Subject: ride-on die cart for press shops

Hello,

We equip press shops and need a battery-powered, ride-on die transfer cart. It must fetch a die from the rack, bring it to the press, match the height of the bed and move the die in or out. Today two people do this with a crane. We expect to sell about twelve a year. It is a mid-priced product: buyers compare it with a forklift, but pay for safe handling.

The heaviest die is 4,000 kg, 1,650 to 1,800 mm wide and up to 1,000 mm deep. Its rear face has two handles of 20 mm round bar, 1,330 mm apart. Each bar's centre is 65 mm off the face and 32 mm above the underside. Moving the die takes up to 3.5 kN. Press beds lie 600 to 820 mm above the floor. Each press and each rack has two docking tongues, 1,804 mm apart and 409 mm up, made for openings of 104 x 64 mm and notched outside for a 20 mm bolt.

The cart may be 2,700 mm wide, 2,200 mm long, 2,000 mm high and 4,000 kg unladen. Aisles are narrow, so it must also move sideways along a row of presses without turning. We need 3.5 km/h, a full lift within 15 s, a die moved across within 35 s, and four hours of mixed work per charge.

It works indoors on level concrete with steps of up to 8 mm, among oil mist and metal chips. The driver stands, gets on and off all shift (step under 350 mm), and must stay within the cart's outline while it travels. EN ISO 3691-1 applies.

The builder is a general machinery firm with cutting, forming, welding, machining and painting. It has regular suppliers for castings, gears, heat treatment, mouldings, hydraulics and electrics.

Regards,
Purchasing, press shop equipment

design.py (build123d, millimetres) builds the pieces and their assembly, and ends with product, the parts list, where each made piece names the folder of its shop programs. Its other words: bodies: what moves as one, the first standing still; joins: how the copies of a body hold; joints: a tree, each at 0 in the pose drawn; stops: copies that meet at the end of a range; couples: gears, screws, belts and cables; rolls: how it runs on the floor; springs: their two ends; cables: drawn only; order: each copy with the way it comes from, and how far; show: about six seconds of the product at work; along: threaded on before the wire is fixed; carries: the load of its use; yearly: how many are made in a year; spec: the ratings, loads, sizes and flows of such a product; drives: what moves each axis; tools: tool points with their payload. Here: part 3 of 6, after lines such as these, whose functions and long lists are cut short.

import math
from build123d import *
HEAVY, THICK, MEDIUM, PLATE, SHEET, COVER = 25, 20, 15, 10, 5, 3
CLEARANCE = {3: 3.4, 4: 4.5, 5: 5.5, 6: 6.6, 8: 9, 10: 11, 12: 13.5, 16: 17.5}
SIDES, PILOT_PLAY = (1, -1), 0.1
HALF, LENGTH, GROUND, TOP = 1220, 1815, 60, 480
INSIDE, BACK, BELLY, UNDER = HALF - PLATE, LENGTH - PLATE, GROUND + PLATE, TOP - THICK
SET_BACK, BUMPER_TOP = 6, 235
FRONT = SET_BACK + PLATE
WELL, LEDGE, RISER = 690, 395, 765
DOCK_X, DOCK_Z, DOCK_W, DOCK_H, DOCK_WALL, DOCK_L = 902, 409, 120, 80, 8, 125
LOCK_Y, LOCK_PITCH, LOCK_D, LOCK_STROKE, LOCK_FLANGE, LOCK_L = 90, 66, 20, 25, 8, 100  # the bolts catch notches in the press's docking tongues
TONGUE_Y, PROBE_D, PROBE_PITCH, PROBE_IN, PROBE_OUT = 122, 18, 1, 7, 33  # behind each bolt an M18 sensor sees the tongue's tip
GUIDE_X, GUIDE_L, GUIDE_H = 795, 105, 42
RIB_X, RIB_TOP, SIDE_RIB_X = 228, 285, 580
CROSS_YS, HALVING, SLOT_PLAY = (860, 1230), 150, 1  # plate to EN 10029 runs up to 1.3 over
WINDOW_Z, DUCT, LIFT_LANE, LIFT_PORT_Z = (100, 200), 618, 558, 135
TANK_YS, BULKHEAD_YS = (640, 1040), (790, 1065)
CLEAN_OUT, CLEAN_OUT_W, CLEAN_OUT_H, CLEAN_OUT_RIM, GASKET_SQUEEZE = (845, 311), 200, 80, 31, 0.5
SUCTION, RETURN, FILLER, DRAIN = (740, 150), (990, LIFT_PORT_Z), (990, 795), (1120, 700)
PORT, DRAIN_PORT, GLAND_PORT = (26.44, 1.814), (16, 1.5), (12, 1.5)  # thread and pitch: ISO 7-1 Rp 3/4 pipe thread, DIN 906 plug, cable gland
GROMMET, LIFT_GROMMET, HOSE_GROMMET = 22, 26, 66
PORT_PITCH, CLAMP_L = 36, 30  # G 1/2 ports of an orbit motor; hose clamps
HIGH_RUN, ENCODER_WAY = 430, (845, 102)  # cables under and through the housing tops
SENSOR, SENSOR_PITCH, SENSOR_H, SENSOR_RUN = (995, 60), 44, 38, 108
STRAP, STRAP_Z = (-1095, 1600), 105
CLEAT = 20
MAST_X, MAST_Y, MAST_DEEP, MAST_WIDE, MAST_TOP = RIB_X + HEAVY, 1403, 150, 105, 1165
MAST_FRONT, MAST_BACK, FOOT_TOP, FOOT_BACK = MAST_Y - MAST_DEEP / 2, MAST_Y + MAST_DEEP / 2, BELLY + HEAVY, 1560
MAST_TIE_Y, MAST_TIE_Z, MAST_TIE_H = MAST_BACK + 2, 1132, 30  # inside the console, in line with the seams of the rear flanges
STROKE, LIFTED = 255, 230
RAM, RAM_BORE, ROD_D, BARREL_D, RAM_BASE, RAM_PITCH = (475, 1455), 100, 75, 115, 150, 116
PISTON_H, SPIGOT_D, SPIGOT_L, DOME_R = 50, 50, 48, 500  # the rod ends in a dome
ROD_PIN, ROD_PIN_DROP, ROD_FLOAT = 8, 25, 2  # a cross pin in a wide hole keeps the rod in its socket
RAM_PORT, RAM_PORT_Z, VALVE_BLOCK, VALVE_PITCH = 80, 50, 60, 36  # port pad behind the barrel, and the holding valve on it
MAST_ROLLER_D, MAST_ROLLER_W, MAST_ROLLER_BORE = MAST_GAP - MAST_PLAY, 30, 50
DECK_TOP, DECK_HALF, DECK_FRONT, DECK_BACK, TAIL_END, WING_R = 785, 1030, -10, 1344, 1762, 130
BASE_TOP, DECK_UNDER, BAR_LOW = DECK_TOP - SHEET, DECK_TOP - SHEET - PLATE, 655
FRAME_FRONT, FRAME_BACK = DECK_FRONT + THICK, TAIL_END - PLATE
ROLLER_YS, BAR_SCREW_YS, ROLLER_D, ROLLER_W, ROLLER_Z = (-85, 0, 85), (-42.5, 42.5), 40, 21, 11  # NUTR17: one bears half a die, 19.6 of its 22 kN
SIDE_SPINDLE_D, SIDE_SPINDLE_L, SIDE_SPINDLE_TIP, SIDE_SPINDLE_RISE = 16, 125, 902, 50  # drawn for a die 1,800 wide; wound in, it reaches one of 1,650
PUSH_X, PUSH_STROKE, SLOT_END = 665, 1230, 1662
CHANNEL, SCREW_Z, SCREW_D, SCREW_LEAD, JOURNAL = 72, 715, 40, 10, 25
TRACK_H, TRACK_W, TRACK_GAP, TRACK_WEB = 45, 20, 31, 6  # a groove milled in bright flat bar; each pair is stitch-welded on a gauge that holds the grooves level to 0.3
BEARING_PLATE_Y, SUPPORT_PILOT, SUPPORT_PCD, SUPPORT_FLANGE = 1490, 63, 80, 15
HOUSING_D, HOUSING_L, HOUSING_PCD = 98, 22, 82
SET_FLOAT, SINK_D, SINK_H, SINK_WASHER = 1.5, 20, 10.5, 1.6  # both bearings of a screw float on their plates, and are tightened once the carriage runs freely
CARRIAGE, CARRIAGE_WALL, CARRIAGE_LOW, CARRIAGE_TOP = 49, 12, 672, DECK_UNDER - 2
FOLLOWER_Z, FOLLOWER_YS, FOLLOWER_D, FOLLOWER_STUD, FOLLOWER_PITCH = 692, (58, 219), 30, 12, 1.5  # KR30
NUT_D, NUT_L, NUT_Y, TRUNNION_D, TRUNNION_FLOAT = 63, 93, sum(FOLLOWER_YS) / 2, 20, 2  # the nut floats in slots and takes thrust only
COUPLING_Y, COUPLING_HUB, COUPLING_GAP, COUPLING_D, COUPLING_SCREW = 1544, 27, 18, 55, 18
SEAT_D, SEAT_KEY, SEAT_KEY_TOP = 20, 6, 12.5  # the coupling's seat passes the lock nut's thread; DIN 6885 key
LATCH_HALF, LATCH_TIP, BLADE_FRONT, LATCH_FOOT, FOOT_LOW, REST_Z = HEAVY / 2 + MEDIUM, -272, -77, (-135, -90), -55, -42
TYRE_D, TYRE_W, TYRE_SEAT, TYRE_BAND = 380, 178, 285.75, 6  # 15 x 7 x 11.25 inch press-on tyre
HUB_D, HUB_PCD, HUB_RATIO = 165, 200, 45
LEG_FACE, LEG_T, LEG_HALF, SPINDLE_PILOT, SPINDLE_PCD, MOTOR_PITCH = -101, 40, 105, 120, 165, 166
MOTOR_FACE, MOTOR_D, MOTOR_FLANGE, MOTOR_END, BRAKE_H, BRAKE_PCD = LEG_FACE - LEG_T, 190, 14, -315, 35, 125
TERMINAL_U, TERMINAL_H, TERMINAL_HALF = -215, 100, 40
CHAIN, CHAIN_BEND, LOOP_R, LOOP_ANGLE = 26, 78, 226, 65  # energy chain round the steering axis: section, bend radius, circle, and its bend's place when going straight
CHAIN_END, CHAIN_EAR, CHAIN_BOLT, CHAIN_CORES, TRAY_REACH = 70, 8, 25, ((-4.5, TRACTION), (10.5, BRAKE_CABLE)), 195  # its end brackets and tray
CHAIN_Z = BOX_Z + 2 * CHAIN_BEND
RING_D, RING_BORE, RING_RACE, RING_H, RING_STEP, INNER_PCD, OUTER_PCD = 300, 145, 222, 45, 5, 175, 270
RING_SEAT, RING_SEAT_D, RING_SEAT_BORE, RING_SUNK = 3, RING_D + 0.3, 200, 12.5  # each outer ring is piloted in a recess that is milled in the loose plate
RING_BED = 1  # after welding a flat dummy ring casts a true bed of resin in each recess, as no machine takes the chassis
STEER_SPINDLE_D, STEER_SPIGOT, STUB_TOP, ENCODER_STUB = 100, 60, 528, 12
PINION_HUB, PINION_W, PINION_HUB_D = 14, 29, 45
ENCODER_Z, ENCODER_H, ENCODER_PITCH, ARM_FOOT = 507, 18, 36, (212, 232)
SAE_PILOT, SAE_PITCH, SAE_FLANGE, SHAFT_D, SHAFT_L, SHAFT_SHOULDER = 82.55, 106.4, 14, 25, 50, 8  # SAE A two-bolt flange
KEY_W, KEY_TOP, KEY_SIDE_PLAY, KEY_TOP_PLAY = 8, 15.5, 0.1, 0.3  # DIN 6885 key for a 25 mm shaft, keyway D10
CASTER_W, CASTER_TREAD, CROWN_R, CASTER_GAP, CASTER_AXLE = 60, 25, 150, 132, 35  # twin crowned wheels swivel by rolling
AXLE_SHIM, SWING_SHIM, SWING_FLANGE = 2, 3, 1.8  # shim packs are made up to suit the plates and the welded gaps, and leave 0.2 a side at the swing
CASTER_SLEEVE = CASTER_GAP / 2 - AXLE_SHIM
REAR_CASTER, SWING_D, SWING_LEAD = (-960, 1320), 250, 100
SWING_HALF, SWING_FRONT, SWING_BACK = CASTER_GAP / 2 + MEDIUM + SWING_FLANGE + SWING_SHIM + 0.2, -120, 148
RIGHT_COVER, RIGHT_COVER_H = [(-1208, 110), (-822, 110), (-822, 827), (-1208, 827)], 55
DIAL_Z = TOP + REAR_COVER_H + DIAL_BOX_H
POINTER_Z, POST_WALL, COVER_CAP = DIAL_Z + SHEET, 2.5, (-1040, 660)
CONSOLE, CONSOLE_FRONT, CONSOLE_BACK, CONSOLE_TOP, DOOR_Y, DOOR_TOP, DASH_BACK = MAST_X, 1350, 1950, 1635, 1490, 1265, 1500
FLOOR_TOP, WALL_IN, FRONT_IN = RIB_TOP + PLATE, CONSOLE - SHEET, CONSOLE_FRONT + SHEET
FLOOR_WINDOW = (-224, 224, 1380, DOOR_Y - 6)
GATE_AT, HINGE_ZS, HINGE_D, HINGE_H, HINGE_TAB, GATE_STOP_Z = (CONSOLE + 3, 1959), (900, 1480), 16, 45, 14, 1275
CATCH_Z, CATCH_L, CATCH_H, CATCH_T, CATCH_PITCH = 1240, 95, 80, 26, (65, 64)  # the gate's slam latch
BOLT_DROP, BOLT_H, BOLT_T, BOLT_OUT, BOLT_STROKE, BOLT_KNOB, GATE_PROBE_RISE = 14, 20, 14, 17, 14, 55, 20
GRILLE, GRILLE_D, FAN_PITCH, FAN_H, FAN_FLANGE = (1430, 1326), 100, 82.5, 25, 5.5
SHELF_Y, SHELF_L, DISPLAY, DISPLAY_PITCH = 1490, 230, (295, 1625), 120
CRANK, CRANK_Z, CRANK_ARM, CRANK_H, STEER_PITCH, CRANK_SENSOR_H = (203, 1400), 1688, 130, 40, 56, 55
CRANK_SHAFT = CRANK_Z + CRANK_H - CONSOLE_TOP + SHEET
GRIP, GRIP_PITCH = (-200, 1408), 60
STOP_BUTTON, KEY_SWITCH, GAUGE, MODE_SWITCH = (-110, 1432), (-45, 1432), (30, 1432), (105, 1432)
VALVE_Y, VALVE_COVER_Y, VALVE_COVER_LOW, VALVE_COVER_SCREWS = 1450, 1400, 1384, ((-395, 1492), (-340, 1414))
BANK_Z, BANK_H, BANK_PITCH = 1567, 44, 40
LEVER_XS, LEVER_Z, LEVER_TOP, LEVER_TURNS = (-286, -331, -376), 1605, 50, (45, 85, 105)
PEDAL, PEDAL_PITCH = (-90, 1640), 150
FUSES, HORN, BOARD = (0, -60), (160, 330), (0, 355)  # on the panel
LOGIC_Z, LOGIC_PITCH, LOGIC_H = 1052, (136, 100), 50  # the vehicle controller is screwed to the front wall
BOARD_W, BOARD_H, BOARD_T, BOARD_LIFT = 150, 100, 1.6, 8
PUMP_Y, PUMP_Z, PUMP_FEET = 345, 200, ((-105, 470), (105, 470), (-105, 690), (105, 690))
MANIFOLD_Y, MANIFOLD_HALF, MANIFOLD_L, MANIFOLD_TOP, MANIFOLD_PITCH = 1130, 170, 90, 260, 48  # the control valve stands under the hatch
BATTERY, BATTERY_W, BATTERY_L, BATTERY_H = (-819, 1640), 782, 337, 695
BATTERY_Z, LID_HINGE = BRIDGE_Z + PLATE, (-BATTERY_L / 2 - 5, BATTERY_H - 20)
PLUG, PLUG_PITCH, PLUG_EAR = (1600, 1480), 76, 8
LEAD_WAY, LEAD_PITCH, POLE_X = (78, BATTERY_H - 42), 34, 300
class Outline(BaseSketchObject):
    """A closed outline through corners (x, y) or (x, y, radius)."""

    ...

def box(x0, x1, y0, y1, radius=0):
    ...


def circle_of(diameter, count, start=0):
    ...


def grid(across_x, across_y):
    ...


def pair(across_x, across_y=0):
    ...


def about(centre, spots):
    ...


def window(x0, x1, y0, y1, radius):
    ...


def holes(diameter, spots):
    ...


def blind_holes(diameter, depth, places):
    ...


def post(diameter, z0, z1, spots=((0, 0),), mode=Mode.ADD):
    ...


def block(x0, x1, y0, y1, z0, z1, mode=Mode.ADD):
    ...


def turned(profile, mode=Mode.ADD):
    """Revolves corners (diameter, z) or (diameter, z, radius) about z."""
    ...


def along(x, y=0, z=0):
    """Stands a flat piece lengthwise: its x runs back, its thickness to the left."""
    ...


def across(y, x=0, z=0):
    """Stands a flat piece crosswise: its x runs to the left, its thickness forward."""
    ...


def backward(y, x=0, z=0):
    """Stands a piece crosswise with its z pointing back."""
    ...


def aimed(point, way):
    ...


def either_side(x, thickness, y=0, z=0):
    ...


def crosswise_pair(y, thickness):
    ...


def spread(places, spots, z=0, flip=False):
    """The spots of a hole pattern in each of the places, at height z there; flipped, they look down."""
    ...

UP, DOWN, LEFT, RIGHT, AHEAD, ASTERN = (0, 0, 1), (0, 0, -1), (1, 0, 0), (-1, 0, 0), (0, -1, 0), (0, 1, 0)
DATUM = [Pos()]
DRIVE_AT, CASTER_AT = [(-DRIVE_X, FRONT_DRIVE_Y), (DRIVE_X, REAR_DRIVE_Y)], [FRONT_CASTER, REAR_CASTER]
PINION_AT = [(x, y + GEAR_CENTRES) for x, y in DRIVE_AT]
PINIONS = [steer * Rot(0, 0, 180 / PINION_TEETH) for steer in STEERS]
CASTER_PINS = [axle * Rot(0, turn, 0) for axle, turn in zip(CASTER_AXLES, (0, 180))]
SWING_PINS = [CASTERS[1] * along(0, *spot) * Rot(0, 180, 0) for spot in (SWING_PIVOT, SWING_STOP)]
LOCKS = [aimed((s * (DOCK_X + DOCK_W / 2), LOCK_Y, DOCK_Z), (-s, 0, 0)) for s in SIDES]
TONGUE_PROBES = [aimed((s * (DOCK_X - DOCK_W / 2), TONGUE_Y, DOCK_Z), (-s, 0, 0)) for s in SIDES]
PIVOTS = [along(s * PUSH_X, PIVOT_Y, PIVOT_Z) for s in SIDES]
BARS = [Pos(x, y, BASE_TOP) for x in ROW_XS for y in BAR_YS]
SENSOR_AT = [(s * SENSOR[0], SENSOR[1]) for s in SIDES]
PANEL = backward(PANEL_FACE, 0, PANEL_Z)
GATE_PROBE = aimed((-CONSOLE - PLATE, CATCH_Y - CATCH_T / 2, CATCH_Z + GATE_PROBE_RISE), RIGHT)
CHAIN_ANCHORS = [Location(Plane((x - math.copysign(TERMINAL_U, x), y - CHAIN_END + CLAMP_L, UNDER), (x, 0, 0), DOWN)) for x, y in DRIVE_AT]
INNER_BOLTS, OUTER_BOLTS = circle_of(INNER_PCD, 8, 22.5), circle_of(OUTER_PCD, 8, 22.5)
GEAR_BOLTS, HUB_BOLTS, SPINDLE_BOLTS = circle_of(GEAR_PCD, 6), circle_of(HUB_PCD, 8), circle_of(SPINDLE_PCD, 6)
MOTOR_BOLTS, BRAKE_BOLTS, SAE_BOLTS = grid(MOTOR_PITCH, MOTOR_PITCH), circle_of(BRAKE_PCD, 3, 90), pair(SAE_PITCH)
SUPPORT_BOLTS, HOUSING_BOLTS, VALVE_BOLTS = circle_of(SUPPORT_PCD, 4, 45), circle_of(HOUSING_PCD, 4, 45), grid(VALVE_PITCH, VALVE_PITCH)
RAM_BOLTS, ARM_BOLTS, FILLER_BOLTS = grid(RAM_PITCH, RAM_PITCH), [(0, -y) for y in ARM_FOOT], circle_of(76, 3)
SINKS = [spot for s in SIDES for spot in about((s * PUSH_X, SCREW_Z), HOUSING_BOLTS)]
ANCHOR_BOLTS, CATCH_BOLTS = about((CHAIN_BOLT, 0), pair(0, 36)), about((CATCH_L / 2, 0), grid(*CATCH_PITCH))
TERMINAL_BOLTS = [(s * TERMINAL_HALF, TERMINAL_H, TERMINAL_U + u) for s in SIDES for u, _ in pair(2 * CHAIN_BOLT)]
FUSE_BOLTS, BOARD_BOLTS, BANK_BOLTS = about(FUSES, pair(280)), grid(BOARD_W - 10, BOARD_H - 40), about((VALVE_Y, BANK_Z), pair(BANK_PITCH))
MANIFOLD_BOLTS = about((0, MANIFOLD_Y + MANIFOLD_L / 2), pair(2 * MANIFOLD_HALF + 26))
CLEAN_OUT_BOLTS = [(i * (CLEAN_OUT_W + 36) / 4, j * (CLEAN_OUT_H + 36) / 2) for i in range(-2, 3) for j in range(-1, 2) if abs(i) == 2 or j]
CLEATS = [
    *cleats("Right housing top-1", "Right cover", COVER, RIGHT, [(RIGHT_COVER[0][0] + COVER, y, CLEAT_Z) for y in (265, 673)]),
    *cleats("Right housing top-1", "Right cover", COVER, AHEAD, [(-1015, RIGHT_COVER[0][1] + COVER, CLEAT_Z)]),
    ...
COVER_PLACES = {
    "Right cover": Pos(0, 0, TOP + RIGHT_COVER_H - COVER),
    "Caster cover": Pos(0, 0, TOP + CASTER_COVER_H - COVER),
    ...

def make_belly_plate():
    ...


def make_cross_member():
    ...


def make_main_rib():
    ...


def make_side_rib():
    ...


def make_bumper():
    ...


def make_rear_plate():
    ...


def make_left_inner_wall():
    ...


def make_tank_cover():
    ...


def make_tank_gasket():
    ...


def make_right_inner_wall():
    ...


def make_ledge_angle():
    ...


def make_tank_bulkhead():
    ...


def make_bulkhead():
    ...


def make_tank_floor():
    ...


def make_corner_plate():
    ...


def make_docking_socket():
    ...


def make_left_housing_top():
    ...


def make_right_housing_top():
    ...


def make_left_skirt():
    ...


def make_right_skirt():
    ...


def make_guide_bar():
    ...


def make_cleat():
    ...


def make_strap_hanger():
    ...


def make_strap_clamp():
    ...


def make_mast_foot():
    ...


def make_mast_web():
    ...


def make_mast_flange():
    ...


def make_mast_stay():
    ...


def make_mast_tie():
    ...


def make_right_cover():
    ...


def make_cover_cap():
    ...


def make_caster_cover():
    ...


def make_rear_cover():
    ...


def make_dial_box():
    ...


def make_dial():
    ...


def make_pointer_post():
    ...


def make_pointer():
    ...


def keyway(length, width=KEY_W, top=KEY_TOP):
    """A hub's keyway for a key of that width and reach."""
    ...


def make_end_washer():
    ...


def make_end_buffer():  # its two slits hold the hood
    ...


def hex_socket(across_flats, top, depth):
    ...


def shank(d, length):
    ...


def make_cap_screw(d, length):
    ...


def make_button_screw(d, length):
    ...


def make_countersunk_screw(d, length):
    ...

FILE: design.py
def make_set_screw(d, length):
    with BuildPart() as part:
        turned([*shank(d, length), (d, 0), (0, 0)])
        hex_socket(d / 2, 0, 0.39 * length)
    return part.part


def make_ring(outside, bore, height):
    with BuildPart() as part:
        with BuildSketch():
            Circle(outside / 2)
            holes(bore, [(0, 0)])
        extrude(amount=height)
    return part.part


def make_gland():
    with BuildPart() as part:
        with BuildSketch():
            RegularPolygon(7.5, 6, major_radius=False)
        extrude(amount=3.5)
        turned([(0, -8), (12, -8), (12, 5.5), (16.7, 5.5), (16.7, 16), (12, 22), (0, 22)])
    return part.part


def make_grommet(hole, length):
    with BuildPart() as part:
        turned([(hole - 6, -length), (hole - 1, -length), (hole + 0.4, 1 - length), (hole + 0.4, 0), (hole + 6, 0), (hole + 6, 2), (hole - 6, 2)])
    return part.part


def make_edge_trim():
    x0, x1, y0, y1 = FLOOR_WINDOW
    with BuildPart() as part:
        with BuildSketch():
            Outline(box(x0, x1, y0, y1, 10))
            window(x0 + 2, x1 - 2, y0 + 2, y1 - 2, 8)
        extrude(amount=PLATE)
    return part.part


def make_clamp(x0, x1, height, bores):  # a split block on one screw, with bores (x, height, diameter)
    with BuildPart() as part:
        with BuildSketch(Plane.XZ):
            Outline([(x0, 0), (x1, 0), (x1, height, 3), (x0, height, 3)])
            for x, z, d in bores:
                holes(d, [(x, z)])
        extrude(amount=CLAMP_L / 2, both=True)
        post(CLEARANCE[6], 0, height, mode=Mode.SUBTRACT)
    return part.part


def make_ring_nut(across_flats, bore, height):
    with BuildPart() as part:
        with BuildSketch():
            RegularPolygon(across_flats / 2, 6, major_radius=False)
            holes(bore, [(0, 0)])
        extrude(amount=height)
    return part.part


# ---------------------------------------------------------------- bought units: running gear

def make_inner_slewing_ring():
    with BuildPart() as part:
        turned([(RING_BORE, 0), (RING_RACE, 0), (RING_RACE, 18), (RING_RACE + 14, 25), (RING_RACE, 32), (RING_RACE, RING_H), (RING_BORE, RING_H)])
        post(CLEARANCE[12], 0, RING_H, INNER_BOLTS, Mode.SUBTRACT)
        post(20, RING_H - RING_SUNK, RING_H, INNER_BOLTS, Mode.SUBTRACT)
    return part.part


def make_outer_slewing_ring():
    race, top, pilot = RING_RACE + 0.1, RING_H + RING_STEP, RING_D - PILOT_PLAY
    with BuildPart() as part:
        turned([(race, RING_STEP), (pilot, RING_STEP), (pilot, top - 1), (pilot - 2, top), (race, top), (race, 32), (race + 14, 25), (race, 18)])
        post(12, 0, top, OUTER_BOLTS, Mode.SUBTRACT)
    return part.part


def make_ring_bed():
    with BuildPart() as part:
        with BuildSketch():
            Circle(RING_SEAT_D / 2)
            holes(RING_RACE, [(0, 0)])
            holes(CLEARANCE[12], OUTER_BOLTS)
        extrude(amount=RING_BED)
    return part.part


def make_gearbox_spindle():
    pilot = SPINDLE_PILOT - PILOT_PLAY
    with BuildPart() as part:
        turned([(26, LEG_FACE - 20), (SPINDLE_PILOT - 2, LEG_FACE - 20), (pilot, LEG_FACE - 19), (pilot, LEG_FACE), (200, LEG_FACE), (200, LEG_FACE + 17), (120, LEG_FACE + 17),
                (120, -40), (140, -40), (140, 10), (120, 10), (120, 40), (26, 40)])
        post(12, LEG_FACE, LEG_FACE + 17, SPINDLE_BOLTS, Mode.SUBTRACT)
    return part.part


def make_gearbox_hub():
    pilot = HUB_D - PILOT_PLAY
    with BuildPart() as part:
        turned([(120.1, -75), (HUB_D, -75), (HUB_D, -18), (235, -18), (235, 0), (pilot, 0), (pilot, 118, 6), (142, 118), (142, 124), (136, 124), (136, 146, 8), (100, 146), (96, 142), (36, 142), (32, 150), (0, 150),
                (0, 92), (43, 92), (43, 42), (120.1, 42), (120.1, 10.05), (140.1, 10.05), (140.1, -40.05), (120.1, -40.05)])
        post(12, -18, 0, HUB_BOLTS, Mode.SUBTRACT)
        post(18, 140, 149, [(-24, -24)])
    return part.part


def spline(length, play=0, mode=Mode.ADD):
    """ISO 14 spline 6 x 21 x 25, inboard from the motor's face."""
    with BuildSketch(Plane.XY.offset(MOTOR_FACE)) as section:
        Circle(10.5 + play)
        for angle in (0, 60, 120):
            Rectangle(30, 5 + 2 * play, angle)
        Circle(12.5 + play, mode=Mode.INTERSECT)
    extrude(section.sketch, -length, mode=mode)


def make_sun_shaft():
    with BuildPart() as part:
        turned([(0, MOTOR_FACE), (25, MOTOR_FACE), (25, 50), (40, 50), (40, 91.9), (0, 91.9)])
        spline(30)
    return part.part


def make_traction_stator():
    with BuildPart() as part:
        with BuildSketch(Plane.XY.offset(MOTOR_FACE)):
            RectangleRounded(200, 200, 17)
            holes(CLEARANCE[10], MOTOR_BOLTS)
        extrude(amount=-MOTOR_FLANGE)
        turned([(0, MOTOR_FACE), (MOTOR_D, MOTOR_FACE), (MOTOR_D, MOTOR_END, 10), (0, MOTOR_END)])
        block(-TERMINAL_HALF, TERMINAL_HALF, 80, TERMINAL_H + 14, TERMINAL_U - TERMINAL_HALF, TERMINAL_U + TERMINAL_HALF)
        blind_holes(6, 16, [aimed(spot, (spot[0], 0, 0)) for spot in TERMINAL_BOLTS])
        turned([(0, MOTOR_FACE), (SPINDLE_PILOT - PILOT_PLAY, MOTOR_FACE), (SPINDLE_PILOT - PILOT_PLAY, MOTOR_FACE + 3), (SPINDLE_PILOT - 2, MOTOR_FACE + 4), (0, MOTOR_FACE + 4)])
        turned([(0, MOTOR_FACE + 4), (35.1, MOTOR_FACE + 4), (35.1, -165), (111, -165), (111, -295), (35.1, -295), (35.1, MOTOR_END), (0, MOTOR_END)], Mode.SUBTRACT)
        post(6, MOTOR_END, MOTOR_END + 14, BRAKE_BOLTS, Mode.SUBTRACT)
    return part.part


def make_traction_rotor():
    with BuildPart() as part:
        turned([(0, MOTOR_END - 28), (35, MOTOR_END - 28), (35, -294.9), (50, -294.9), (50, -287), (110, -287), (110, -173), (50, -173), (50, -165.1), (35, -165.1), (35, MOTOR_FACE),
                (0, MOTOR_FACE)])
        spline(30, 0.02, Mode.SUBTRACT)
    return part.part


def make_brake():
    with BuildPart() as part:
        turned([(35.2, 0), (150, 0), (150, -BRAKE_H + 10), (105, -BRAKE_H + 10), (105, -BRAKE_H, 4), (0, -BRAKE_H), (0, -30), (35.2, -30)])
        post(CLEARANCE[6], -BRAKE_H, 0, BRAKE_BOLTS, Mode.SUBTRACT)
    return part.part

def make_chain_anchor():  # the energy chain's fixed end, which grips both cables
    half = CHAIN / 2 + 4
    with BuildPart() as part:
        with BuildSketch(Plane.XZ):
            Outline([(-half, 0), (CHAIN_BOLT + 9, 0), (CHAIN_BOLT + 9, CHAIN_EAR, 2), (half, CHAIN_EAR), (half, CHAIN + 2, 3), (-half, CHAIN + 2, 3)])
            for x, d in CHAIN_CORES:
                holes(d, [(x, UNDER - CHAIN_Z)])
        extrude(amount=CLAMP_L, both=True)
        post(CLEARANCE[6], 0, CHAIN_EAR, ANCHOR_BOLTS, Mode.SUBTRACT)
    return part.part


def make_chain_end():  # its moving end, on the motor's terminal box
    with BuildPart() as part:
        block(-CHAIN_BOLT - 9, CHAIN_BOLT + 9, -CHAIN / 2, CHAIN / 2, 0, CHAIN_EAR)
        block(-CHAIN / 2 - 4, CHAIN / 2 + 4, -CHAIN / 2, CHAIN / 2, 0, CHAIN_END - TERMINAL_HALF)
        for x, d in CHAIN_CORES:
            post(d, 0, CHAIN_END, [(x, 0)], Mode.SUBTRACT)
        post(CLEARANCE[6], 0, CHAIN_EAR, pair(2 * CHAIN_BOLT), Mode.SUBTRACT)
    return part.part


def make_tyre():
    half, base = TYRE_W / 2, TYRE_SEAT + 2 * TYRE_BAND
    with BuildPart() as part:
        wall = [(base, half), (base + 12, half), (base + 16, half - 3), (base + 20, half), (TYRE_D, half - 6, 8)]
        turned([(d, -z, *radius) for d, z, *radius in wall] + wall[::-1])
    return part.part


def make_caster_wheel(d):
    half, rim = CASTER_W / 2, d - 2 * CASTER_TREAD
    with BuildPart() as part:
        turned([(60.1, -half), (104, -half), (110, -12, 6), (rim - 36, -12, 6), (rim - 26, -half), (rim, -half), (rim, half), (rim - 26, half), (rim - 36, 12, 6), (110, 12, 6), (104, half), (60.1, half),
                (60.1, 20.05), (80.1, 20.05), (80.1, -20.05), (60.1, -20.05)])
    return part.part


def make_caster_tread(d):
    half, rim, flank = CASTER_W / 2, d - 2 * CASTER_TREAD, math.radians(7)
    peak = d + 2 * CROWN_R * (1 / math.cos(flank) - 1)
    edge = peak - CASTER_W * math.tan(flank)
    with BuildPart() as part:
        turned([(rim, -half), (edge, -half, 4), (peak, 0, CROWN_R), (edge, half, 4), (rim, half)])
    return part.part


def make_caster_sleeve():
    half = CASTER_SLEEVE / 2
    with BuildPart() as part:
        turned([(CASTER_AXLE, -half), (60, -half), (60, -20), (80, -20), (80, 20), (60, 20), (60, half), (CASTER_AXLE, half)])
    return part.part


def make_flanged_bush(bore, outside, length, flange):
    with BuildPart() as part:
        turned([(bore, -length), (outside - 1, -length), (outside + 0.04, 0.5 - length), (outside + 0.04, 0), (outside + 4, 0), (outside + 4, flange), (bore, flange)])
    return part.part


def make_orbit_motor(length, port_turn):
    with BuildPart() as part:
        with BuildSketch():
            Outline([(-80, 0, 12), (0, -70, 46), (80, 0, 12), (0, 70, 46)])
            with Locations(*SAE_BOLTS):
                Circle(13)
            Rectangle(134, 96, mode=Mode.INTERSECT)
            holes(CLEARANCE[12], SAE_BOLTS)
        extrude(amount=-SAE_FLANGE)
        turned([(0, 6), (SAE_PILOT - 2, 6), (SAE_PILOT - PILOT_PLAY, 5), (SAE_PILOT - PILOT_PLAY, -length, 5), (0, -length)])
        with Locations(Rot(0, 0, port_turn) * Pos(21, 0, -70)):
            Box(42, PORT_PITCH + 32, 50)
        turned([(0, 6), (35.1, 6), (35.1, -19.95), (50.1, -19.95), (50.1, -60.05), (0, -60.05)], Mode.SUBTRACT)
    return part.part


def make_orbit_shaft():
    d = SHAFT_D - 0.02
    with BuildPart() as part:
        turned([(0, -60), (50, -60), (50, -20), (35, -20), (35, SHAFT_SHOULDER), (d, SHAFT_SHOULDER), (d, SHAFT_L - 1), (d - 2, SHAFT_L), (0, SHAFT_L)])
        block(0, KEY_TOP, 0.02 - KEY_W / 2, KEY_W / 2 - 0.02, 16, SHAFT_L - 3)
        blind_holes(8, 18, [Pos(0, 0, SHAFT_L)])
    return part.part


def make_steering_encoder():
    with BuildPart() as part:
        with BuildSketch():
            Circle(25)
            holes(ENCODER_STUB + 0.1, [(0, 0)])
        extrude(amount=ENCODER_H)
        post(4, ENCODER_H - 10, ENCODER_H, pair(ENCODER_PITCH), Mode.SUBTRACT)
    return part.part


def make_static_strap():
    with BuildPart() as part:
        with BuildSketch():
            Outline([(18, 25, 5), (-18, 25, 5), (-18, -20), (32, -STRAP_Z), (68, -STRAP_Z), (18, -20)])
            holes(CLEARANCE[10], [(0, 0)])
        extrude(amount=COVER)
    return part.part


# ---------------------------------------------------------------- bought units: lift and pushers

def make_lift_barrel():
    top, floor = TOP - FOOT_TOP, HEAVY
    with BuildPart() as part:
        with BuildSketch():
            RectangleRounded(RAM_BASE, RAM_BASE, 12)
            holes(CLEARANCE[12], RAM_BOLTS)
        extrude(amount=THICK)
        turned([(0, 0), (BARREL_D, 0), (BARREL_D, top - 22), (135, top - 22), (135, top - 8), (BARREL_D - 10, top - 8), (BARREL_D - 10, top), (0, top)])
        block(-VALVE_BLOCK / 2, VALVE_BLOCK / 2, 0, RAM_PORT, THICK, RAM_PORT_Z + VALVE_BLOCK / 2)
        blind_holes(8, 18, spread([backward(RAM_PORT, 0, RAM_PORT_Z)], VALVE_BOLTS))
        post(RAM_BORE, floor, floor + PISTON_H + STROKE, mode=Mode.SUBTRACT)
        post(ROD_D + 0.1, floor, top, mode=Mode.SUBTRACT)
    return part.part


def make_lift_rod():
    tip = DECK_UNDER - PLATE - FOOT_TOP - HEAVY - LIFTED
    with BuildPart() as part:
        turned([(0, 0), (RAM_BORE - 0.1, 0), (RAM_BORE - 0.1, PISTON_H), (ROD_D, PISTON_H), (ROD_D, tip - SPIGOT_L), (SPIGOT_D, tip - SPIGOT_L), (SPIGOT_D, tip - 5), (SPIGOT_D - 6, tip), (0, tip)])
        with Locations((0, 0, tip - DOME_R)):
            Sphere(DOME_R, mode=Mode.INTERSECT)
        blind_holes(ROD_PIN + 2 * ROD_FLOAT, SPIGOT_D, [backward(SPIGOT_D / 2, 0, tip + PLATE - ROD_PIN_DROP)])
    return part.part


def make_mast_roller():
    with BuildPart() as part:
        turned([(MAST_ROLLER_BORE, 0), (MAST_ROLLER_D, 0, 5), (MAST_ROLLER_D, MAST_ROLLER_W, 2), (MAST_ROLLER_BORE, MAST_ROLLER_W)])
    return part.part


def key_block(width, z, mode=Mode.ADD):
    block(SEAT_KEY_TOP - SEAT_KEY, SEAT_KEY_TOP, -width / 2, width / 2, z, z + 22, mode)


def make_ball_screw():
    start, end, d = FRAME_FRONT + HOUSING_L, BEARING_PLATE_Y - SUPPORT_FLANGE - 2, SEAT_D - 0.02
    seat, neck, tip = JOURNAL + 0.01, COUPLING_Y - 2, COUPLING_Y + 28  # the bearing's seat is k5
    with BuildPart() as part:
        turned([(0, start - 16), (JOURNAL - 2, start - 16), (seat, start - 15), (seat, start), (32, start), (32, start + 4), (SCREW_D, start + 4), (SCREW_D, end), (JOURNAL, end), (JOURNAL, neck), (d, neck), (d, tip - 1), (d - 2, tip), (0, tip)])
        key_block(SEAT_KEY - 0.06, COUPLING_Y + 2, Mode.SUBTRACT)
    return part.part


def make_screw_key():
    with BuildPart() as part:
        key_block(SEAT_KEY - 0.04, 0)
    return part.part


def make_ball_nut():  # with its grease nipple below
    with BuildPart() as part:
        post(NUT_D, -NUT_L / 2, NUT_L / 2)
        with Locations(along(0)):
            Cylinder(TRUNNION_D / 2, 2 * CARRIAGE - 2)
        with Locations(across(0, 0, 25) * Pos(0, 0, NUT_D / 2)):
            Cylinder(4, 20)
        post(SCREW_D + 0.1, -NUT_L / 2, NUT_L / 2, mode=Mode.SUBTRACT)
    return part.part


def jaws(start, turn):
    """Three jaws of the coupling across its gap."""
    with BuildSketch(Plane.XY.offset(start)) as section:
        for angle in (turn, turn + 120, turn + 240):
            Outline([(0, 0), *[circle_of(2 * COUPLING_D, 1, angle + s * 15)[0] for s in SIDES]])
        Circle(COUPLING_D / 2, mode=Mode.INTERSECT)
        Circle(COUPLING_D / 2 - 8, mode=Mode.SUBTRACT)
    return section.sketch


def make_coupling_hub(bore, *key):
    with BuildPart() as part:
        post(COUPLING_D, 0, COUPLING_HUB)
        extrude(jaws(COUPLING_HUB, 0), COUPLING_GAP - 2)
        post(bore, 0, COUPLING_HUB, mode=Mode.SUBTRACT)
        keyway(COUPLING_HUB, *key)
        blind_holes(8, COUPLING_D / 2, [aimed((0, -COUPLING_D / 2, COUPLING_SCREW), AHEAD)])
    return part.part


def make_coupling_spider():
    with BuildPart() as part:
        post(COUPLING_D, 0, COUPLING_GAP)
        post(33, 0, COUPLING_GAP, mode=Mode.SUBTRACT)
        for turn in (0, 60):
            extrude(jaws(0, turn), COUPLING_GAP, mode=Mode.SUBTRACT)
    return part.part


def make_support_unit():
    with BuildPart() as part:
        with BuildSketch():
            Circle(HOUSING_D / 2)
            holes(CLEARANCE[8], SUPPORT_BOLTS)
        extrude(amount=-SUPPORT_FLANGE)
        post(14, -SUPPORT_FLANGE, 8.5 - SUPPORT_FLANGE, SUPPORT_BOLTS, Mode.SUBTRACT)
        turned([(0, 0), (SUPPORT_PILOT - PILOT_PLAY, 0), (SUPPORT_PILOT - PILOT_PLAY, 34), (SUPPORT_PILOT - 2, 35), (0, 35)])
        turned([(0, -SUPPORT_FLANGE), (36.1, -SUPPORT_FLANGE), (36.1, -5.03), (48.1, -5.03), (48.1, 25.03), (36.1, 25.03), (36.1, 35), (0, 35)], Mode.SUBTRACT)
    return part.part


def make_support_sleeve():
    with BuildPart() as part:
        turned([(JOURNAL, -SUPPORT_FLANGE - 2), (36, -SUPPORT_FLANGE - 2), (36, -5), (48, -5), (48, 25), (36, 25), (36, 37), (JOURNAL, 37)])
    return part.part


def make_cam_follower():
    with BuildPart() as part:
        turned([*shank(FOLLOWER_STUD, 25), (FOLLOWER_STUD, 0), (21, 0), (21, 0.6), (FOLLOWER_D, 0.6, 1), (FOLLOWER_D, 14.6, 1), (0, 14.6)])
        hex_socket(6, 14.6, 6)
    return part.part


def make_side_spindle():
    with BuildPart() as part:
        turned([*shank(SIDE_SPINDLE_D, SIDE_SPINDLE_L), (SIDE_SPINDLE_D, 0), (32, 0), (32, 14), (80, 14, 4), (80, 34, 6), (0, 34)])
        post(24, 10, 40, circle_of(92, 7), Mode.SUBTRACT)
    return part.part


def make_rest_buffer():
    height = DECK_UNDER - LIFTED - TOP
    with BuildPart() as part:
        turned([*shank(10, PLATE - 0.5), (10, 0), (70, 0), (70, height, 5), (0, height)])
    return part.part


# ---------------------------------------------------------------- bought units: hydraulics

def make_pump_unit():
    with BuildPart() as part:
        turned([(0, 0), (110, 0), (110, 12), (170, 12, 12), (170, 70), (176, 70), (176, 290), (150, 290), (150, 320), (0, 320)])
        block(-60, 60, -65, 65, 320, 450)
        block(-45, 45, 80, 100, 150, 240)
        for y in {y for _, y in PUMP_FEET}:
            block(-125, 125, BELLY - PUMP_Z, BELLY - PUMP_Z + 10, y - PUMP_Y - 22, y - PUMP_Y + 22)
            block(-55, 55, BELLY - PUMP_Z, -55, y - PUMP_Y - 10, y - PUMP_Y + 10)
        blind_holes(CLEARANCE[10], 10, [aimed((x, BELLY - PUMP_Z + 10, y - PUMP_Y), (0, 1, 0)) for x, y in PUMP_FEET])
    return part.part


def make_holding_valve():  # it holds both cylinders; its knob is reached from behind the cart
    half = VALVE_BLOCK / 2
    with BuildPart() as part:
        block(-half, half, -half, half, 0, VALVE_BLOCK)
        for d, low, high, z in ((36, half, half + 55, 20), (12, half, 215, 50), (34, 215, 230, 50)):
            with Locations(backward((low + high) / 2, 0, z)):
                Cylinder(d / 2, high - low)
        post(CLEARANCE[8], 0, VALVE_BLOCK, VALVE_BOLTS, Mode.SUBTRACT)
    return part.part


def make_port_block():
    half = VALVE_BLOCK / 2
    with BuildPart() as part:
        block(-half, half, -half, half, 0, VALVE_BLOCK)
        post(CLEARANCE[8], 0, VALVE_BLOCK, VALVE_BOLTS, Mode.SUBTRACT)
    return part.part


def make_tank_fitting():
    with BuildPart() as part:
        with BuildSketch():
            RegularPolygon(17, 6, major_radius=False)
        extrude(amount=10)
        turned([(0, -55), (23, -55), (23, -14), (PORT[0], -14), (PORT[0], 25), (0, 25)])
        post(19, -55, 25, mode=Mode.SUBTRACT)
    return part.part


def make_filler_cap():
    with BuildPart() as part:
        turned([(0, -70), (46, -70), (46, 0), (90, 0), (90, 4), (50, 4), (50, 10), (64, 10), (64, 26, 5), (0, 26)])
        post(CLEARANCE[5], 0, 4, FILLER_BOLTS, Mode.SUBTRACT)
    return part.part


def make_control_valve():
    with BuildPart() as part:
        block(-MANIFOLD_HALF - 25, MANIFOLD_HALF + 25, MANIFOLD_Y, MANIFOLD_Y + MANIFOLD_L, BELLY, BELLY + 10)
        block(-MANIFOLD_HALF, MANIFOLD_HALF, MANIFOLD_Y, MANIFOLD_Y + MANIFOLD_L, BELLY, MANIFOLD_TOP)
        with Locations((0, MANIFOLD_Y + MANIFOLD_L / 2, MANIFOLD_TOP + 30)), GridLocations(64, 44, 5, 2):
            Cylinder(19, 60)
        post(CLEARANCE[10], BELLY, BELLY + 10, MANIFOLD_BOLTS, Mode.SUBTRACT)
    return part.part


def make_lever_bank():
    low, high, out = BANK_Z - BANK_H / 2, BANK_Z + BANK_H / 2, -CONSOLE - 150
    with BuildPart() as part:
        block(out, -CONSOLE, VALVE_Y - 35, VALVE_Y + 35, low, high)
        for x in (-CONSOLE - 14, out + 6):
            block(x - 4, x + 4, VALVE_Y - 10, VALVE_Y + 10, high, LEVER_Z + 10)
        with Locations(along(-CONSOLE - 10, VALVE_Y, LEVER_Z)):
            Cylinder(4, -CONSOLE - out - 14, align=(Align.CENTER, Align.CENTER, Align.MAX))
        post(15, low, CONSOLE_TOP - COVER, VALVE_COVER_SCREWS)
        post(5, CONSOLE_TOP - 15, CONSOLE_TOP, VALVE_COVER_SCREWS, Mode.SUBTRACT)
        blind_holes(8, 16, spread([along(-CONSOLE)], BANK_BOLTS))
    return part.part


def make_valve_lever():
    with BuildPart() as part:
        with BuildSketch(Plane.YZ):
            Outline([(-13, -13, 12), (13, -13, 12), (13, LEVER_TOP, 4), (-13, LEVER_TOP, 4)])
            holes(8.1, [(0, 0)])
        extrude(amount=14, both=True)
        blind_holes(8, 16, [Pos(0, 0, LEVER_TOP)])
    return part.part


def make_lever_rod():
    lean, reach = math.radians(40), 115
    tip = (reach * math.sin(lean), 20 + reach * math.cos(lean))
    with BuildPart() as part:
        with BuildLine(Plane.XZ):
            FilletPolyline((0, -12), (0, 20), tip, radius=20)
        with BuildSketch(Plane.XY.offset(-12)):
            Circle(4)
        sweep()
        with Locations((tip[0], 0, tip[1])):
            Sphere(13)
    return part.part


def make_crank_sensor():
    with BuildPart() as part:
        with BuildSketch():
            RectangleRounded(80, 80, 8)
        extrude(amount=-CRANK_SENSOR_H)
        post(38, 0, CRANK_Z - CONSOLE_TOP + SHEET - 2)
        turned([(0, -40.05), (24.1, -40.05), (24.1, -19.95), (12.1, -19.95), (12.1, 60), (0, 60)], Mode.SUBTRACT)
        post(8, -16, 0, grid(STEER_PITCH, STEER_PITCH), Mode.SUBTRACT)
    return part.part


def make_steering_shaft():
    hub, top = CRANK_Z - CONSOLE_TOP + SHEET, CRANK_SHAFT
    with BuildPart() as part:
        turned([(0, -40), (24, -40), (24, -20), (11.97, -20), (11.97, top - 0.5), (11, top), (0, top)])
        blind_holes(8, 20, [Pos(0, 0, top)])
        blind_holes(4, 12, [aimed((0, 6, hub + 14), ASTERN)])
    return part.part


def make_crank_knob():
    with BuildPart() as part:
        turned([*shank(8, 12), (8, 0), (20, 0), (20, 14), (44, 28, 8), (44, 50, 14), (0, 50)])
    return part.part


# ---------------------------------------------------------------- bought units: electrics

def make_battery_case():
    with BuildPart() as part:
        with BuildSketch():
            RectangleRounded(BATTERY_W, BATTERY_L, 6)
        extrude(amount=BATTERY_H)
        block(5 - BATTERY_W / 2, BATTERY_W / 2 - 5, 5 - BATTERY_L / 2, BATTERY_L / 2 - 5, 6, BATTERY_H, Mode.SUBTRACT)
        with BuildSketch(Plane.YZ):
            with Locations((0, BATTERY_H - 30)):
                SlotOverall(90, 30)
        extrude(amount=-BATTERY_W, mode=Mode.SUBTRACT)
        blind_holes(HOSE_GROMMET, 5, [along(BATTERY_W / 2, *LEAD_WAY)])
        blind_holes(14, BATTERY_L, spread([across(-BATTERY_L / 2, 0, BATTERY_H - 22)], pair(BATTERY_W - 44)))
        blind_holes(12, BATTERY_W, [along(BATTERY_W / 2, BATTERY_L / 2 - 20, BATTERY_H - 18)])
    return part.part


def make_battery_cells():  # eighteen cells, and the main fuse on the plus pole
    top, pitch, row = BATTERY_H - 100, (BATTERY_W - 10) / 6, (BATTERY_L - 10) / 3
    with BuildPart() as part:
        block(5 - BATTERY_W / 2, BATTERY_W / 2 - 5, 5 - BATTERY_L / 2, BATTERY_L / 2 - 5, 6, top - 20)
        with Locations((0, 0, top - 10)), GridLocations(pitch, row, 6, 3):
            Box(pitch - 4, row - 4, 20)
        with Locations((0, 0, top + 10)), GridLocations(pitch, row, 6, 3):
            Cylinder(16, 20)
        with Locations((0, 25, top + 5)), GridLocations(pitch, row, 5, 3):
            Box(80, 24, 10)
        for y in (LEAD_WAY[0] + s * LEAD_PITCH / 2 for s in SIDES):
            block(POLE_X - 35, POLE_X, y - 14, y + 14, top, LEAD_WAY[1] + 14)
    return part.part


def make_battery_hinge():
    with BuildPart() as part:
        with BuildSketch(Plane.YZ.offset(-25)):
            with Locations(LID_HINGE):
                Circle(4)
        extrude(amount=345, both=True)
        for x in (-278, 278):
            block(x - 35, x + 35, LID_HINGE[0] - 6, -BATTERY_L / 2, LID_HINGE[1] - 22, LID_HINGE[1] + 12)
    return part.part


def make_battery_lid():
    with BuildPart() as part:
        with BuildSketch(Plane.XY.offset(BATTERY_H)):
            RectangleRounded(BATTERY_W, BATTERY_L, 6)
        extrude(amount=COVER)
        block(6 - BATTERY_W / 2, BATTERY_W / 2 - 6, BATTERY_L / 2, BATTERY_L / 2 + 2, BATTERY_H - 18, BATTERY_H + COVER)
        for x in (-242, 218):
            with BuildSketch(Plane.YZ.offset(x)):
                Outline([(LID_HINGE[0] - 7, LID_HINGE[1] - 7, 6), (LID_HINGE[0] + 4.6, LID_HINGE[1] - 4.8, 4), (LID_HINGE[0] + 4.6, BATTERY_H), (LID_HINGE[0] + 8, BATTERY_H), (LID_HINGE[0] + 8, BATTERY_H + COVER), (LID_HINGE[0] - 7, BATTERY_H + COVER, 3)])
                holes(8.2, [LID_HINGE])
            extrude(amount=24)
    return part.part


def make_battery_plug():
    with BuildPart() as part:
        block(-20, 20, -PLUG_PITCH / 2 - 9, PLUG_PITCH / 2 + 9, 0, PLUG_EAR)
        block(-45, 45, -29, 29, 0, 60)
        post(CLEARANCE[6], 0, PLUG_EAR, pair(0, PLUG_PITCH), Mode.SUBTRACT)
    return part.part


def make_controller():
    with BuildPart() as part:
        with BuildSketch():
            RectangleRounded(140, 180, 6)
            holes(CLEARANCE[6], grid(120, 160))
        extrude(amount=8)
        with BuildSketch():
            RectangleRounded(140, 138, 8)
            RectangleRounded(96, 180, 8)
        extrude(amount=65)
    return part.part


def make_vehicle_controller():
    with BuildPart() as part:
        with BuildSketch():
            RectangleRounded(LOGIC_PITCH[0] + 24, LOGIC_PITCH[1] + 24, 8)
        extrude(amount=LOGIC_H)
        post(5, 0, 10, grid(*LOGIC_PITCH), Mode.SUBTRACT)
    return part.part


def make_contactor():
    with BuildPart() as part:
        block(-46, 46, -20, 20, 0, 8)
        block(-29, 29, -55, 55, 0, 66)
        block(-45, 45, -55, -30, 10, 66)
        post(CLEARANCE[6], 0, 8, pair(76), Mode.SUBTRACT)
    return part.part


def make_fuse_block():
    with BuildPart() as part:
        block(-150, 150, -20, 20, 0, 8)
        block(-130, 130, -35, 35, 0, 50)
        with Locations((0, 0, 53)), GridLocations(60, 0, 4, 1):
            Box(24, 56, 6)
        post(CLEARANCE[6], 0, 8, pair(280), Mode.SUBTRACT)
    return part.part


def make_horn():
    with BuildPart() as part:
        turned([(0, 0), (50, 0), (50, 22), (70, 22), (70, 38, 6), (0, 42)])
        block(-10, 10, -55, 0, 0, 8)
        post(CLEARANCE[6], 0, 8, [(0, -45)], Mode.SUBTRACT)
    return part.part


def make_fan():
    with BuildPart() as part:
        with BuildSketch():
            RectangleRounded(92, 92, 5)
            Circle(44, mode=Mode.SUBTRACT)
            Circle(18)
            holes(CLEARANCE[4], grid(FAN_PITCH, FAN_PITCH))
            for radius in (26, 35):
                add(Circle(radius + 1, mode=Mode.PRIVATE) - Circle(radius - 1, mode=Mode.PRIVATE))
            for angle in (0, 60, 120):
                Rectangle(90, 5, angle)
        extrude(amount=FAN_H)
        post(8, FAN_FLANGE, FAN_H, grid(FAN_PITCH, FAN_PITCH), Mode.SUBTRACT)
    return part.part


def make_panel_switch(head):
    """A switch for a 22 mm hole with its head's profile."""
    with BuildPart() as part:
        turned([(0, -48), (20, -48), (20, -16), (22, -16), (22, 0), (30, 0), (30, 5), *head])
    return part.part


def make_gauge():
    with BuildPart() as part:
        turned([(0, -50), (48, -50), (48, -16), (52, -16), (52, 0), (60, 0), (60, 6, 2), (48, 6), (48, 4), (0, 4)])
    return part.part


def make_grip_base():
    with BuildPart() as part:
        with BuildSketch():
            RectangleRounded(74, 74, 6)
            holes(CLEARANCE[5], grid(GRIP_PITCH, GRIP_PITCH))
        extrude(amount=4)
        turned([(0, -55), (56, -55), (56, 4), (62, 4), (54, 26, 4), (0, 26)])
        block(-12.1, 12.1, -23, 23, -12, 26, Mode.SUBTRACT)
        with Locations(along(0)):
            Cylinder(4, 30)
    return part.part


def make_travel_grip():
    with BuildPart() as part:
        for z, y, wide, deep in ((34, 0, 19, 22), (65, 2, 18, 24), (100, -4, 17, 22), (130, -20, 21, 30), (146, -30, 16, 20)):
            with BuildSketch(Plane.XY.offset(z)):
                with Locations((0, y)):
                    Ellipse(wide, deep)
        loft()
        with BuildSketch(Plane.YZ):
            Outline([(-10, -10, 9), (10, -10, 9), (10, 36), (-10, 36)])
            holes(8.1, [(0, 0)])
        extrude(amount=12, both=True)
        with Locations(across(-42, 0, 126)):
            Cylinder(9, 24)
    return part.part


def make_display():
    with BuildPart() as part:
        with BuildSketch(Plane.XZ):
            Outline([(-30, 22, 8), (26, 34, 10), (10, 118, 12), (-46, 106, 8)])
        extrude(amount=92, both=True)
        block(-18, 18, -75, 75, 0, 14)
        for y in (-70, 70):
            block(-12, 12, y - 5, y + 5, 0, 40)
        post(6, 0, 14, pair(0, DISPLAY_PITCH), Mode.SUBTRACT)
    return part.part


def make_pedal():
    with BuildPart() as part:
        with BuildSketch(Plane.YZ):
            Outline([(-62, 0), (62, 0), (62, 14, 4), (-62, 40, 6)])
        extrude(amount=60, both=True)
        block(-PEDAL_PITCH / 2 - 12, PEDAL_PITCH / 2 + 12, -20, 20, 0, 8)
        post(CLEARANCE[6], 0, 8, pair(PEDAL_PITCH), Mode.SUBTRACT)
    return part.part


def make_deck_sensor():
    with BuildPart() as part:
        block(-SENSOR_PITCH / 2 - 8, SENSOR_PITCH / 2 + 8, -22, 22, 0, 4)
        with BuildSketch():
            RectangleRounded(32, 56, 4)
        extrude(amount=SENSOR_H)
        post(CLEARANCE[5], 0, 4, pair(SENSOR_PITCH), Mode.SUBTRACT)
    return part.part


def make_lock_solenoid():
    with BuildPart() as part:
        with BuildSketch():
            RectangleRounded(LOCK_PITCH + 20, 50, 6)
            holes(CLEARANCE[8], pair(LOCK_PITCH))
        extrude(amount=-LOCK_FLANGE)
        post(48, 0, -LOCK_L)
        post(LOCK_D + 0.1, 0, -25, mode=Mode.SUBTRACT)
        post(LOCK_D + 6.1, -25, -35 - LOCK_STROKE, mode=Mode.SUBTRACT)
    return part.part


def make_lock_bolt():
    tip = DOCK_WALL + LOCK_STROKE - 1
    with BuildPart() as part:
        turned([(0, -35), (LOCK_D + 6, -35), (LOCK_D + 6, -25), (LOCK_D, -25), (LOCK_D, tip - 2), (LOCK_D - 4, tip), (0, tip)])
    return part.part


def make_probe():
    with BuildPart() as part:
        post(PROBE_D, -PROBE_IN, PROBE_OUT)
    return part.part


def bolt_section(play=0):
    """The gate's bolt across its case: from and to in height, then in thickness."""
    return [middle + s * (size / 2 + play) for middle, size in ((-BOLT_DROP, BOLT_H), (CATCH_T / 2, BOLT_T)) for s in (-1, 1)]


def make_gate_latch():
    with BuildPart() as part:
        with BuildSketch():
            Outline(box(0, CATCH_L, -CATCH_H / 2, CATCH_H / 2, 3))
        extrude(amount=CATCH_T)
        block(0, BOLT_KNOB + BOLT_STROKE + 12, *bolt_section(0.1), Mode.SUBTRACT)
        block(BOLT_KNOB - 5, BOLT_KNOB + 5 + BOLT_STROKE, -BOLT_DROP - 5.2, -BOLT_DROP + 5.2, CATCH_T / 2, CATCH_T, Mode.SUBTRACT)
        blind_holes(6, 15, spread(DATUM, CATCH_BOLTS, 0, True))
    return part.part


def make_gate_bolt():  # the keeper pushes it back by its bevel of 45 degrees
    low, high, back, front = bolt_section()
    with BuildPart() as part:
        with BuildSketch(Plane.XZ.offset(-high)):
            Outline([(-BOLT_OUT, back), (BOLT_KNOB + 10, back), (BOLT_KNOB + 10, front), (BOLT_T - 2 - BOLT_OUT, front), (-BOLT_OUT, back + 2)])
        extrude(amount=high - low)
        block(BOLT_KNOB - 5, BOLT_KNOB + 5, -BOLT_DROP - 5, -BOLT_DROP + 5, front, CATCH_T + 4)
        post(24, CATCH_T + 4, CATCH_T + 20, [(BOLT_KNOB, -BOLT_DROP)])
    return part.part


def make_hinge_pintle():
    with BuildPart() as part:
        turned([(0, 0), (HINGE_D, 0), (HINGE_D, HINGE_H), (9, HINGE_H), (9, HINGE_H + 35), (7, HINGE_H + 37), (0, HINGE_H + 37)])
        block(WALL_IN - GATE_AT[0], CONSOLE - GATE_AT[0], CONSOLE_BACK - GATE_AT[1], 0, 0, HINGE_H - 1)
    return part.part


def make_hinge_knuckle():
    with BuildPart() as part:
        post(HINGE_D, HINGE_H, 2 * HINGE_H)
        with Locations(Rot(0, 0, 135) * Pos(HINGE_TAB / 2, 0, 1.5 * HINGE_H)):
            Box(HINGE_TAB, SHEET, HINGE_H)
        post(9.1, HINGE_H, 2 * HINGE_H - 5, mode=Mode.SUBTRACT)
    return part.part


if __name__ == "__main__":
    def copies(piece, places):
        return [piece.moved(place) for place in places]

    def at(places, z):
        return spread(places, [(0, 0)], z)

    def on_top(spots, z):
        return spread(DATUM, spots, z)

    def carriage_sides(ys, out):
        return [aimed((s * PUSH_X + way * out, y, FOLLOWER_Z), (way, 0, 0)) for s in SIDES for way in SIDES for y in ys]

    m5x12, m8x16, m10x20, m10x25 = make_cap_screw(5, 12), make_cap_screw(8, 16), make_cap_screw(10, 20), make_cap_screw(10, 25)
    m10x35, m12x30, m12x35, m6x16 = make_cap_screw(10, 35), make_cap_screw(12, 30), make_cap_screw(12, 35), make_cap_screw(6, 16)
    m6x20, probe, probe_nut = make_cap_screw(6, 20), make_probe(), make_ring_nut(24, PROBE_D, 4)
    button_5, button_6, button_8 = make_button_screw(5, 10), make_button_screw(6, 16), make_button_screw(8, 16)
    sunk_8, sunk_10, sunk_12 = make_countersunk_screw(8, 20), make_countersunk_screw(10, 35), make_countersunk_screw(12, 40)
    inner_ring, outer_ring, washer, orbit_shaft = make_inner_slewing_ring(), make_outer_slewing_ring(), make_end_washer(), make_orbit_shaft()
    buffer, lead_grommet = make_end_buffer(), make_grommet(HOSE_GROMMET, SHEET)
    lengthwise = (FRONT + BACK) / 2
    track_y, track_z = (FRAME_FRONT + BEARING_PLATE_Y) / 2, FOLLOWER_Z + (TRACK_GAP - FOLLOWER_D) / 2
    pinion_top, axle_end = SHAFT_SHOULDER + PINION_HUB + PINION_W, CASTER_GAP / 2 + MEDIUM
    pivot_ends = [pivot * Rot(turn, 0, 0) for pivot in PIVOTS for turn in (0, 180)]
    washers = {"pinion": at(PINIONS, pinion_top), "axle": at(CASTER_PINS, axle_end), "swing": at(SWING_PINS, SWING_HALF + MEDIUM + SWING_SHIM), "latch": at(pivot_ends, LATCH_HALF)}
    switches = [STOP_BUTTON, KEY_SWITCH, MODE_SWITCH]
    strap = aimed((STRAP[0], STRAP[1], STRAP_Z), RIGHT) * Rot(0, 0, 180)
    grommets = [place for s, (_, y) in zip(SIDES, reversed(PINION_AT)) for place in (
        aimed((s * SENSOR[0], SENSOR[1], UNDER), DOWN), aimed((s * ENCODER_WAY[0], y + ENCODER_WAY[1], UNDER), DOWN),
        aimed((s * WELL, SENSOR[1], SENSOR_RUN), (-s, 0, 0)))]
    swing_ends = [SWING_PINS[0] * Rot(turn, 0, 0) for turn in (180, 0)]
    sinks = spread([across(DECK_FRONT)], SINKS, -SINK_H)
    rear_x, rear_y = REAR_CASTER
    tank_lid = along(WELL - COVER + GASKET_SQUEEZE - SHEET, *CLEAN_OUT)
    roller_places = [bar * along(0, y, ROLLER_Z) for bar in BARS for y in ROLLER_YS]
    board = PANEL * Pos(*BOARD, BOARD_LIFT)

    assembly = Compound(children=[
        Pos(0, 0, GROUND) * make_belly_plate(),  # Belly plate-1
        *copies(make_cross_member(), [across(y + THICK) for y in CROSS_YS]),  # Cross member
        *copies(make_main_rib(), either_side(RIB_X, HEAVY)),  # Main rib
        *copies(make_side_rib(), either_side(SIDE_RIB_X, THICK)),  # Side rib
        across(HEAVY) * make_bumper(),  # Bumper-1
        across(LENGTH) * make_rear_plate(),  # Rear plate-1
        along(WELL) * make_left_inner_wall(),  # Left inner wall-1
        along(-WELL - THICK) * make_right_inner_wall(),  # Right inner wall-1
        *copies(make_ledge_angle(), [backward(lengthwise, RISER + PLATE, LEDGE - PLATE), across(lengthwise, -RISER - PLATE, LEDGE - PLATE)]),  # Ledge angle
        *copies(make_tank_bulkhead(), [across(y + PLATE) for y in TANK_YS]),  # Tank bulkhead
        *copies(make_bulkhead(), [backward(y) for y in BULKHEAD_YS]),  # Bulkhead
        Pos(0, 0, GROUND) * make_tank_floor(),  # Tank floor-1
        *copies(make_corner_plate(), crosswise_pair(FRONT, PLATE)),  # Corner plate
        *copies(make_docking_socket(), [backward(FRONT, s * DOCK_X, DOCK_Z) * Rot(0, 0, 180 * (s > 0)) for s in SIDES]),  # Docking socket
        *copies(make_lock_solenoid(), LOCKS),  # Lock solenoid
        *copies(make_lock_bolt(), LOCKS),  # Lock bolt
        *copies(m8x16, spread(LOCKS, pair(LOCK_PITCH), -LOCK_FLANGE, True)),  # Lock screw
        *copies(probe, TONGUE_PROBES),  # Tongue sensor
        *copies(probe_nut, [*TONGUE_PROBES, GATE_PROBE]),  # Sensor nut
        Pos(0, 0, UNDER) * make_left_housing_top(),  # Left housing top-1
        Pos(0, 0, UNDER) * make_right_housing_top(),  # Right housing top-1
        along(INSIDE) * make_left_skirt(),  # Left skirt-1
        along(-HALF) * make_right_skirt(),  # Right skirt-1
        *copies(make_guide_bar(), either_side(GUIDE_X, THICK, SET_BACK, TOP)),  # Guide bar
        *copies(make_cleat(), [place * Pos(0, 0, -CLEAT) for *_, place in CLEATS]),  # Cleat
        *copies(button_6, [place * Pos(0, 0, sheet) for *_, sheet, place in CLEATS]),  # Cover screw
        along(*STRAP) * make_strap_hanger(),  # Strap hanger-1
        strap * make_static_strap(),  # Static strap-1
        strap * Pos(0, 0, COVER) * make_strap_clamp(),  # Strap clamp-1
        strap * Pos(0, 0, COVER + PLATE) * m10x25,  # Strap screw-1
        *copies(make_mast_foot(), [Pos(0, 0, BELLY), Pos(0, 0, FOOT_TOP) * Rot(0, 180, 0)]),  # Mast foot
        *copies(make_mast_web(), either_side(MAST_X, THICK)),  # Mast web
        *copies(make_mast_flange(), [crosswise_pair(y, THICK)[k] for k in (0, 1) for y in (MAST_FRONT + THICK, MAST_BACK)]),  # Mast flange
        *copies(make_mast_stay(), either_side(MAST_X, PLATE)),  # Mast stay
        along(0, MAST_TIE_Y, MAST_TIE_Z) * make_mast_tie(),  # Mast tie-1
        COVER_PLACES["Right cover"] * make_right_cover(),  # Right cover-1
        Pos(*COVER_CAP, TOP + RIGHT_COVER_H) * make_cover_cap(),  # Cover cap-1
        COVER_PLACES["Caster cover"] * make_caster_cover(),  # Caster cover-1
        COVER_PLACES["Rear cover"] * make_rear_cover(),  # Rear cover-1
        COVER_PLACES["Dial box"] * make_dial_box(),  # Dial box-1
        Pos(*DRIVE_AT[1], DIAL_Z) * make_dial(),  # Dial-1
        Pos(*DRIVE_AT[1], STUB_TOP) * make_pointer_post(),  # Pointer post-1
        Pos(*DRIVE_AT[1], POINTER_Z) * make_pointer(),  # Pointer-1
        Pos(*DRIVE_AT[1], POINTER_Z + COVER) * make_cap_screw(6, 90),  # Pointer screw-1
        *copies(make_deck_sensor(), on_top(SENSOR_AT, TOP)),  # Deck sensor
        *copies(m5x12, spread(on_top(SENSOR_AT, TOP), pair(SENSOR_PITCH), 4)),  # Sensor screw
        Pos(*FILLER, TOP) * make_filler_cap(),  # Filler cap-1
        *copies(m5x12, on_top(about(FILLER, FILLER_BOLTS), TOP + 4)),  # Filler screw
        Pos(*DRAIN, GROUND) * Rot(180, 0, 0) * make_set_screw(DRAIN_PORT[0], PLATE),  # Drain plug-1
        *copies(make_tank_fitting(), [aimed((WELL, *port), RIGHT) for port in (SUCTION, RETURN)]),  # Tank fitting
        along(WELL - COVER, *CLEAN_OUT) * make_tank_gasket(),  # Tank gasket-1
        tank_lid * make_tank_cover(),  # Tank cover-1
        *copies(m6x16, spread([tank_lid], CLEAN_OUT_BOLTS, 0, True)),  # Tank cover screw
        backward(PUMP_Y, 0, PUMP_Z) * make_pump_unit(),  # Pump unit-1
        *copies(m10x20, on_top(PUMP_FEET, BELLY + 10)),  # Pump screw
        Pos() * make_control_valve(),  # Control valve-1
        *copies(m10x20, on_top(MANIFOLD_BOLTS, BELLY + 10)),  # Control valve screw
        *copies(make_grommet(GROMMET, THICK), grommets),  # Cable grommet
        aimed((LIFT_LANE, CROSS_YS[1], LIFT_PORT_Z), AHEAD) * make_grommet(LIFT_GROMMET, THICK),  # Hose grommet-1
        *copies(make_chain_anchor(), CHAIN_ANCHORS),  # Energy chain
        *copies(m6x20, spread(CHAIN_ANCHORS, ANCHOR_BOLTS, CHAIN_EAR)),  # Energy chain screw
        *copies(make_ring_bed(), on_top(DRIVE_AT + CASTER_AT, UNDER + RING_SEAT)),  # Ring bed
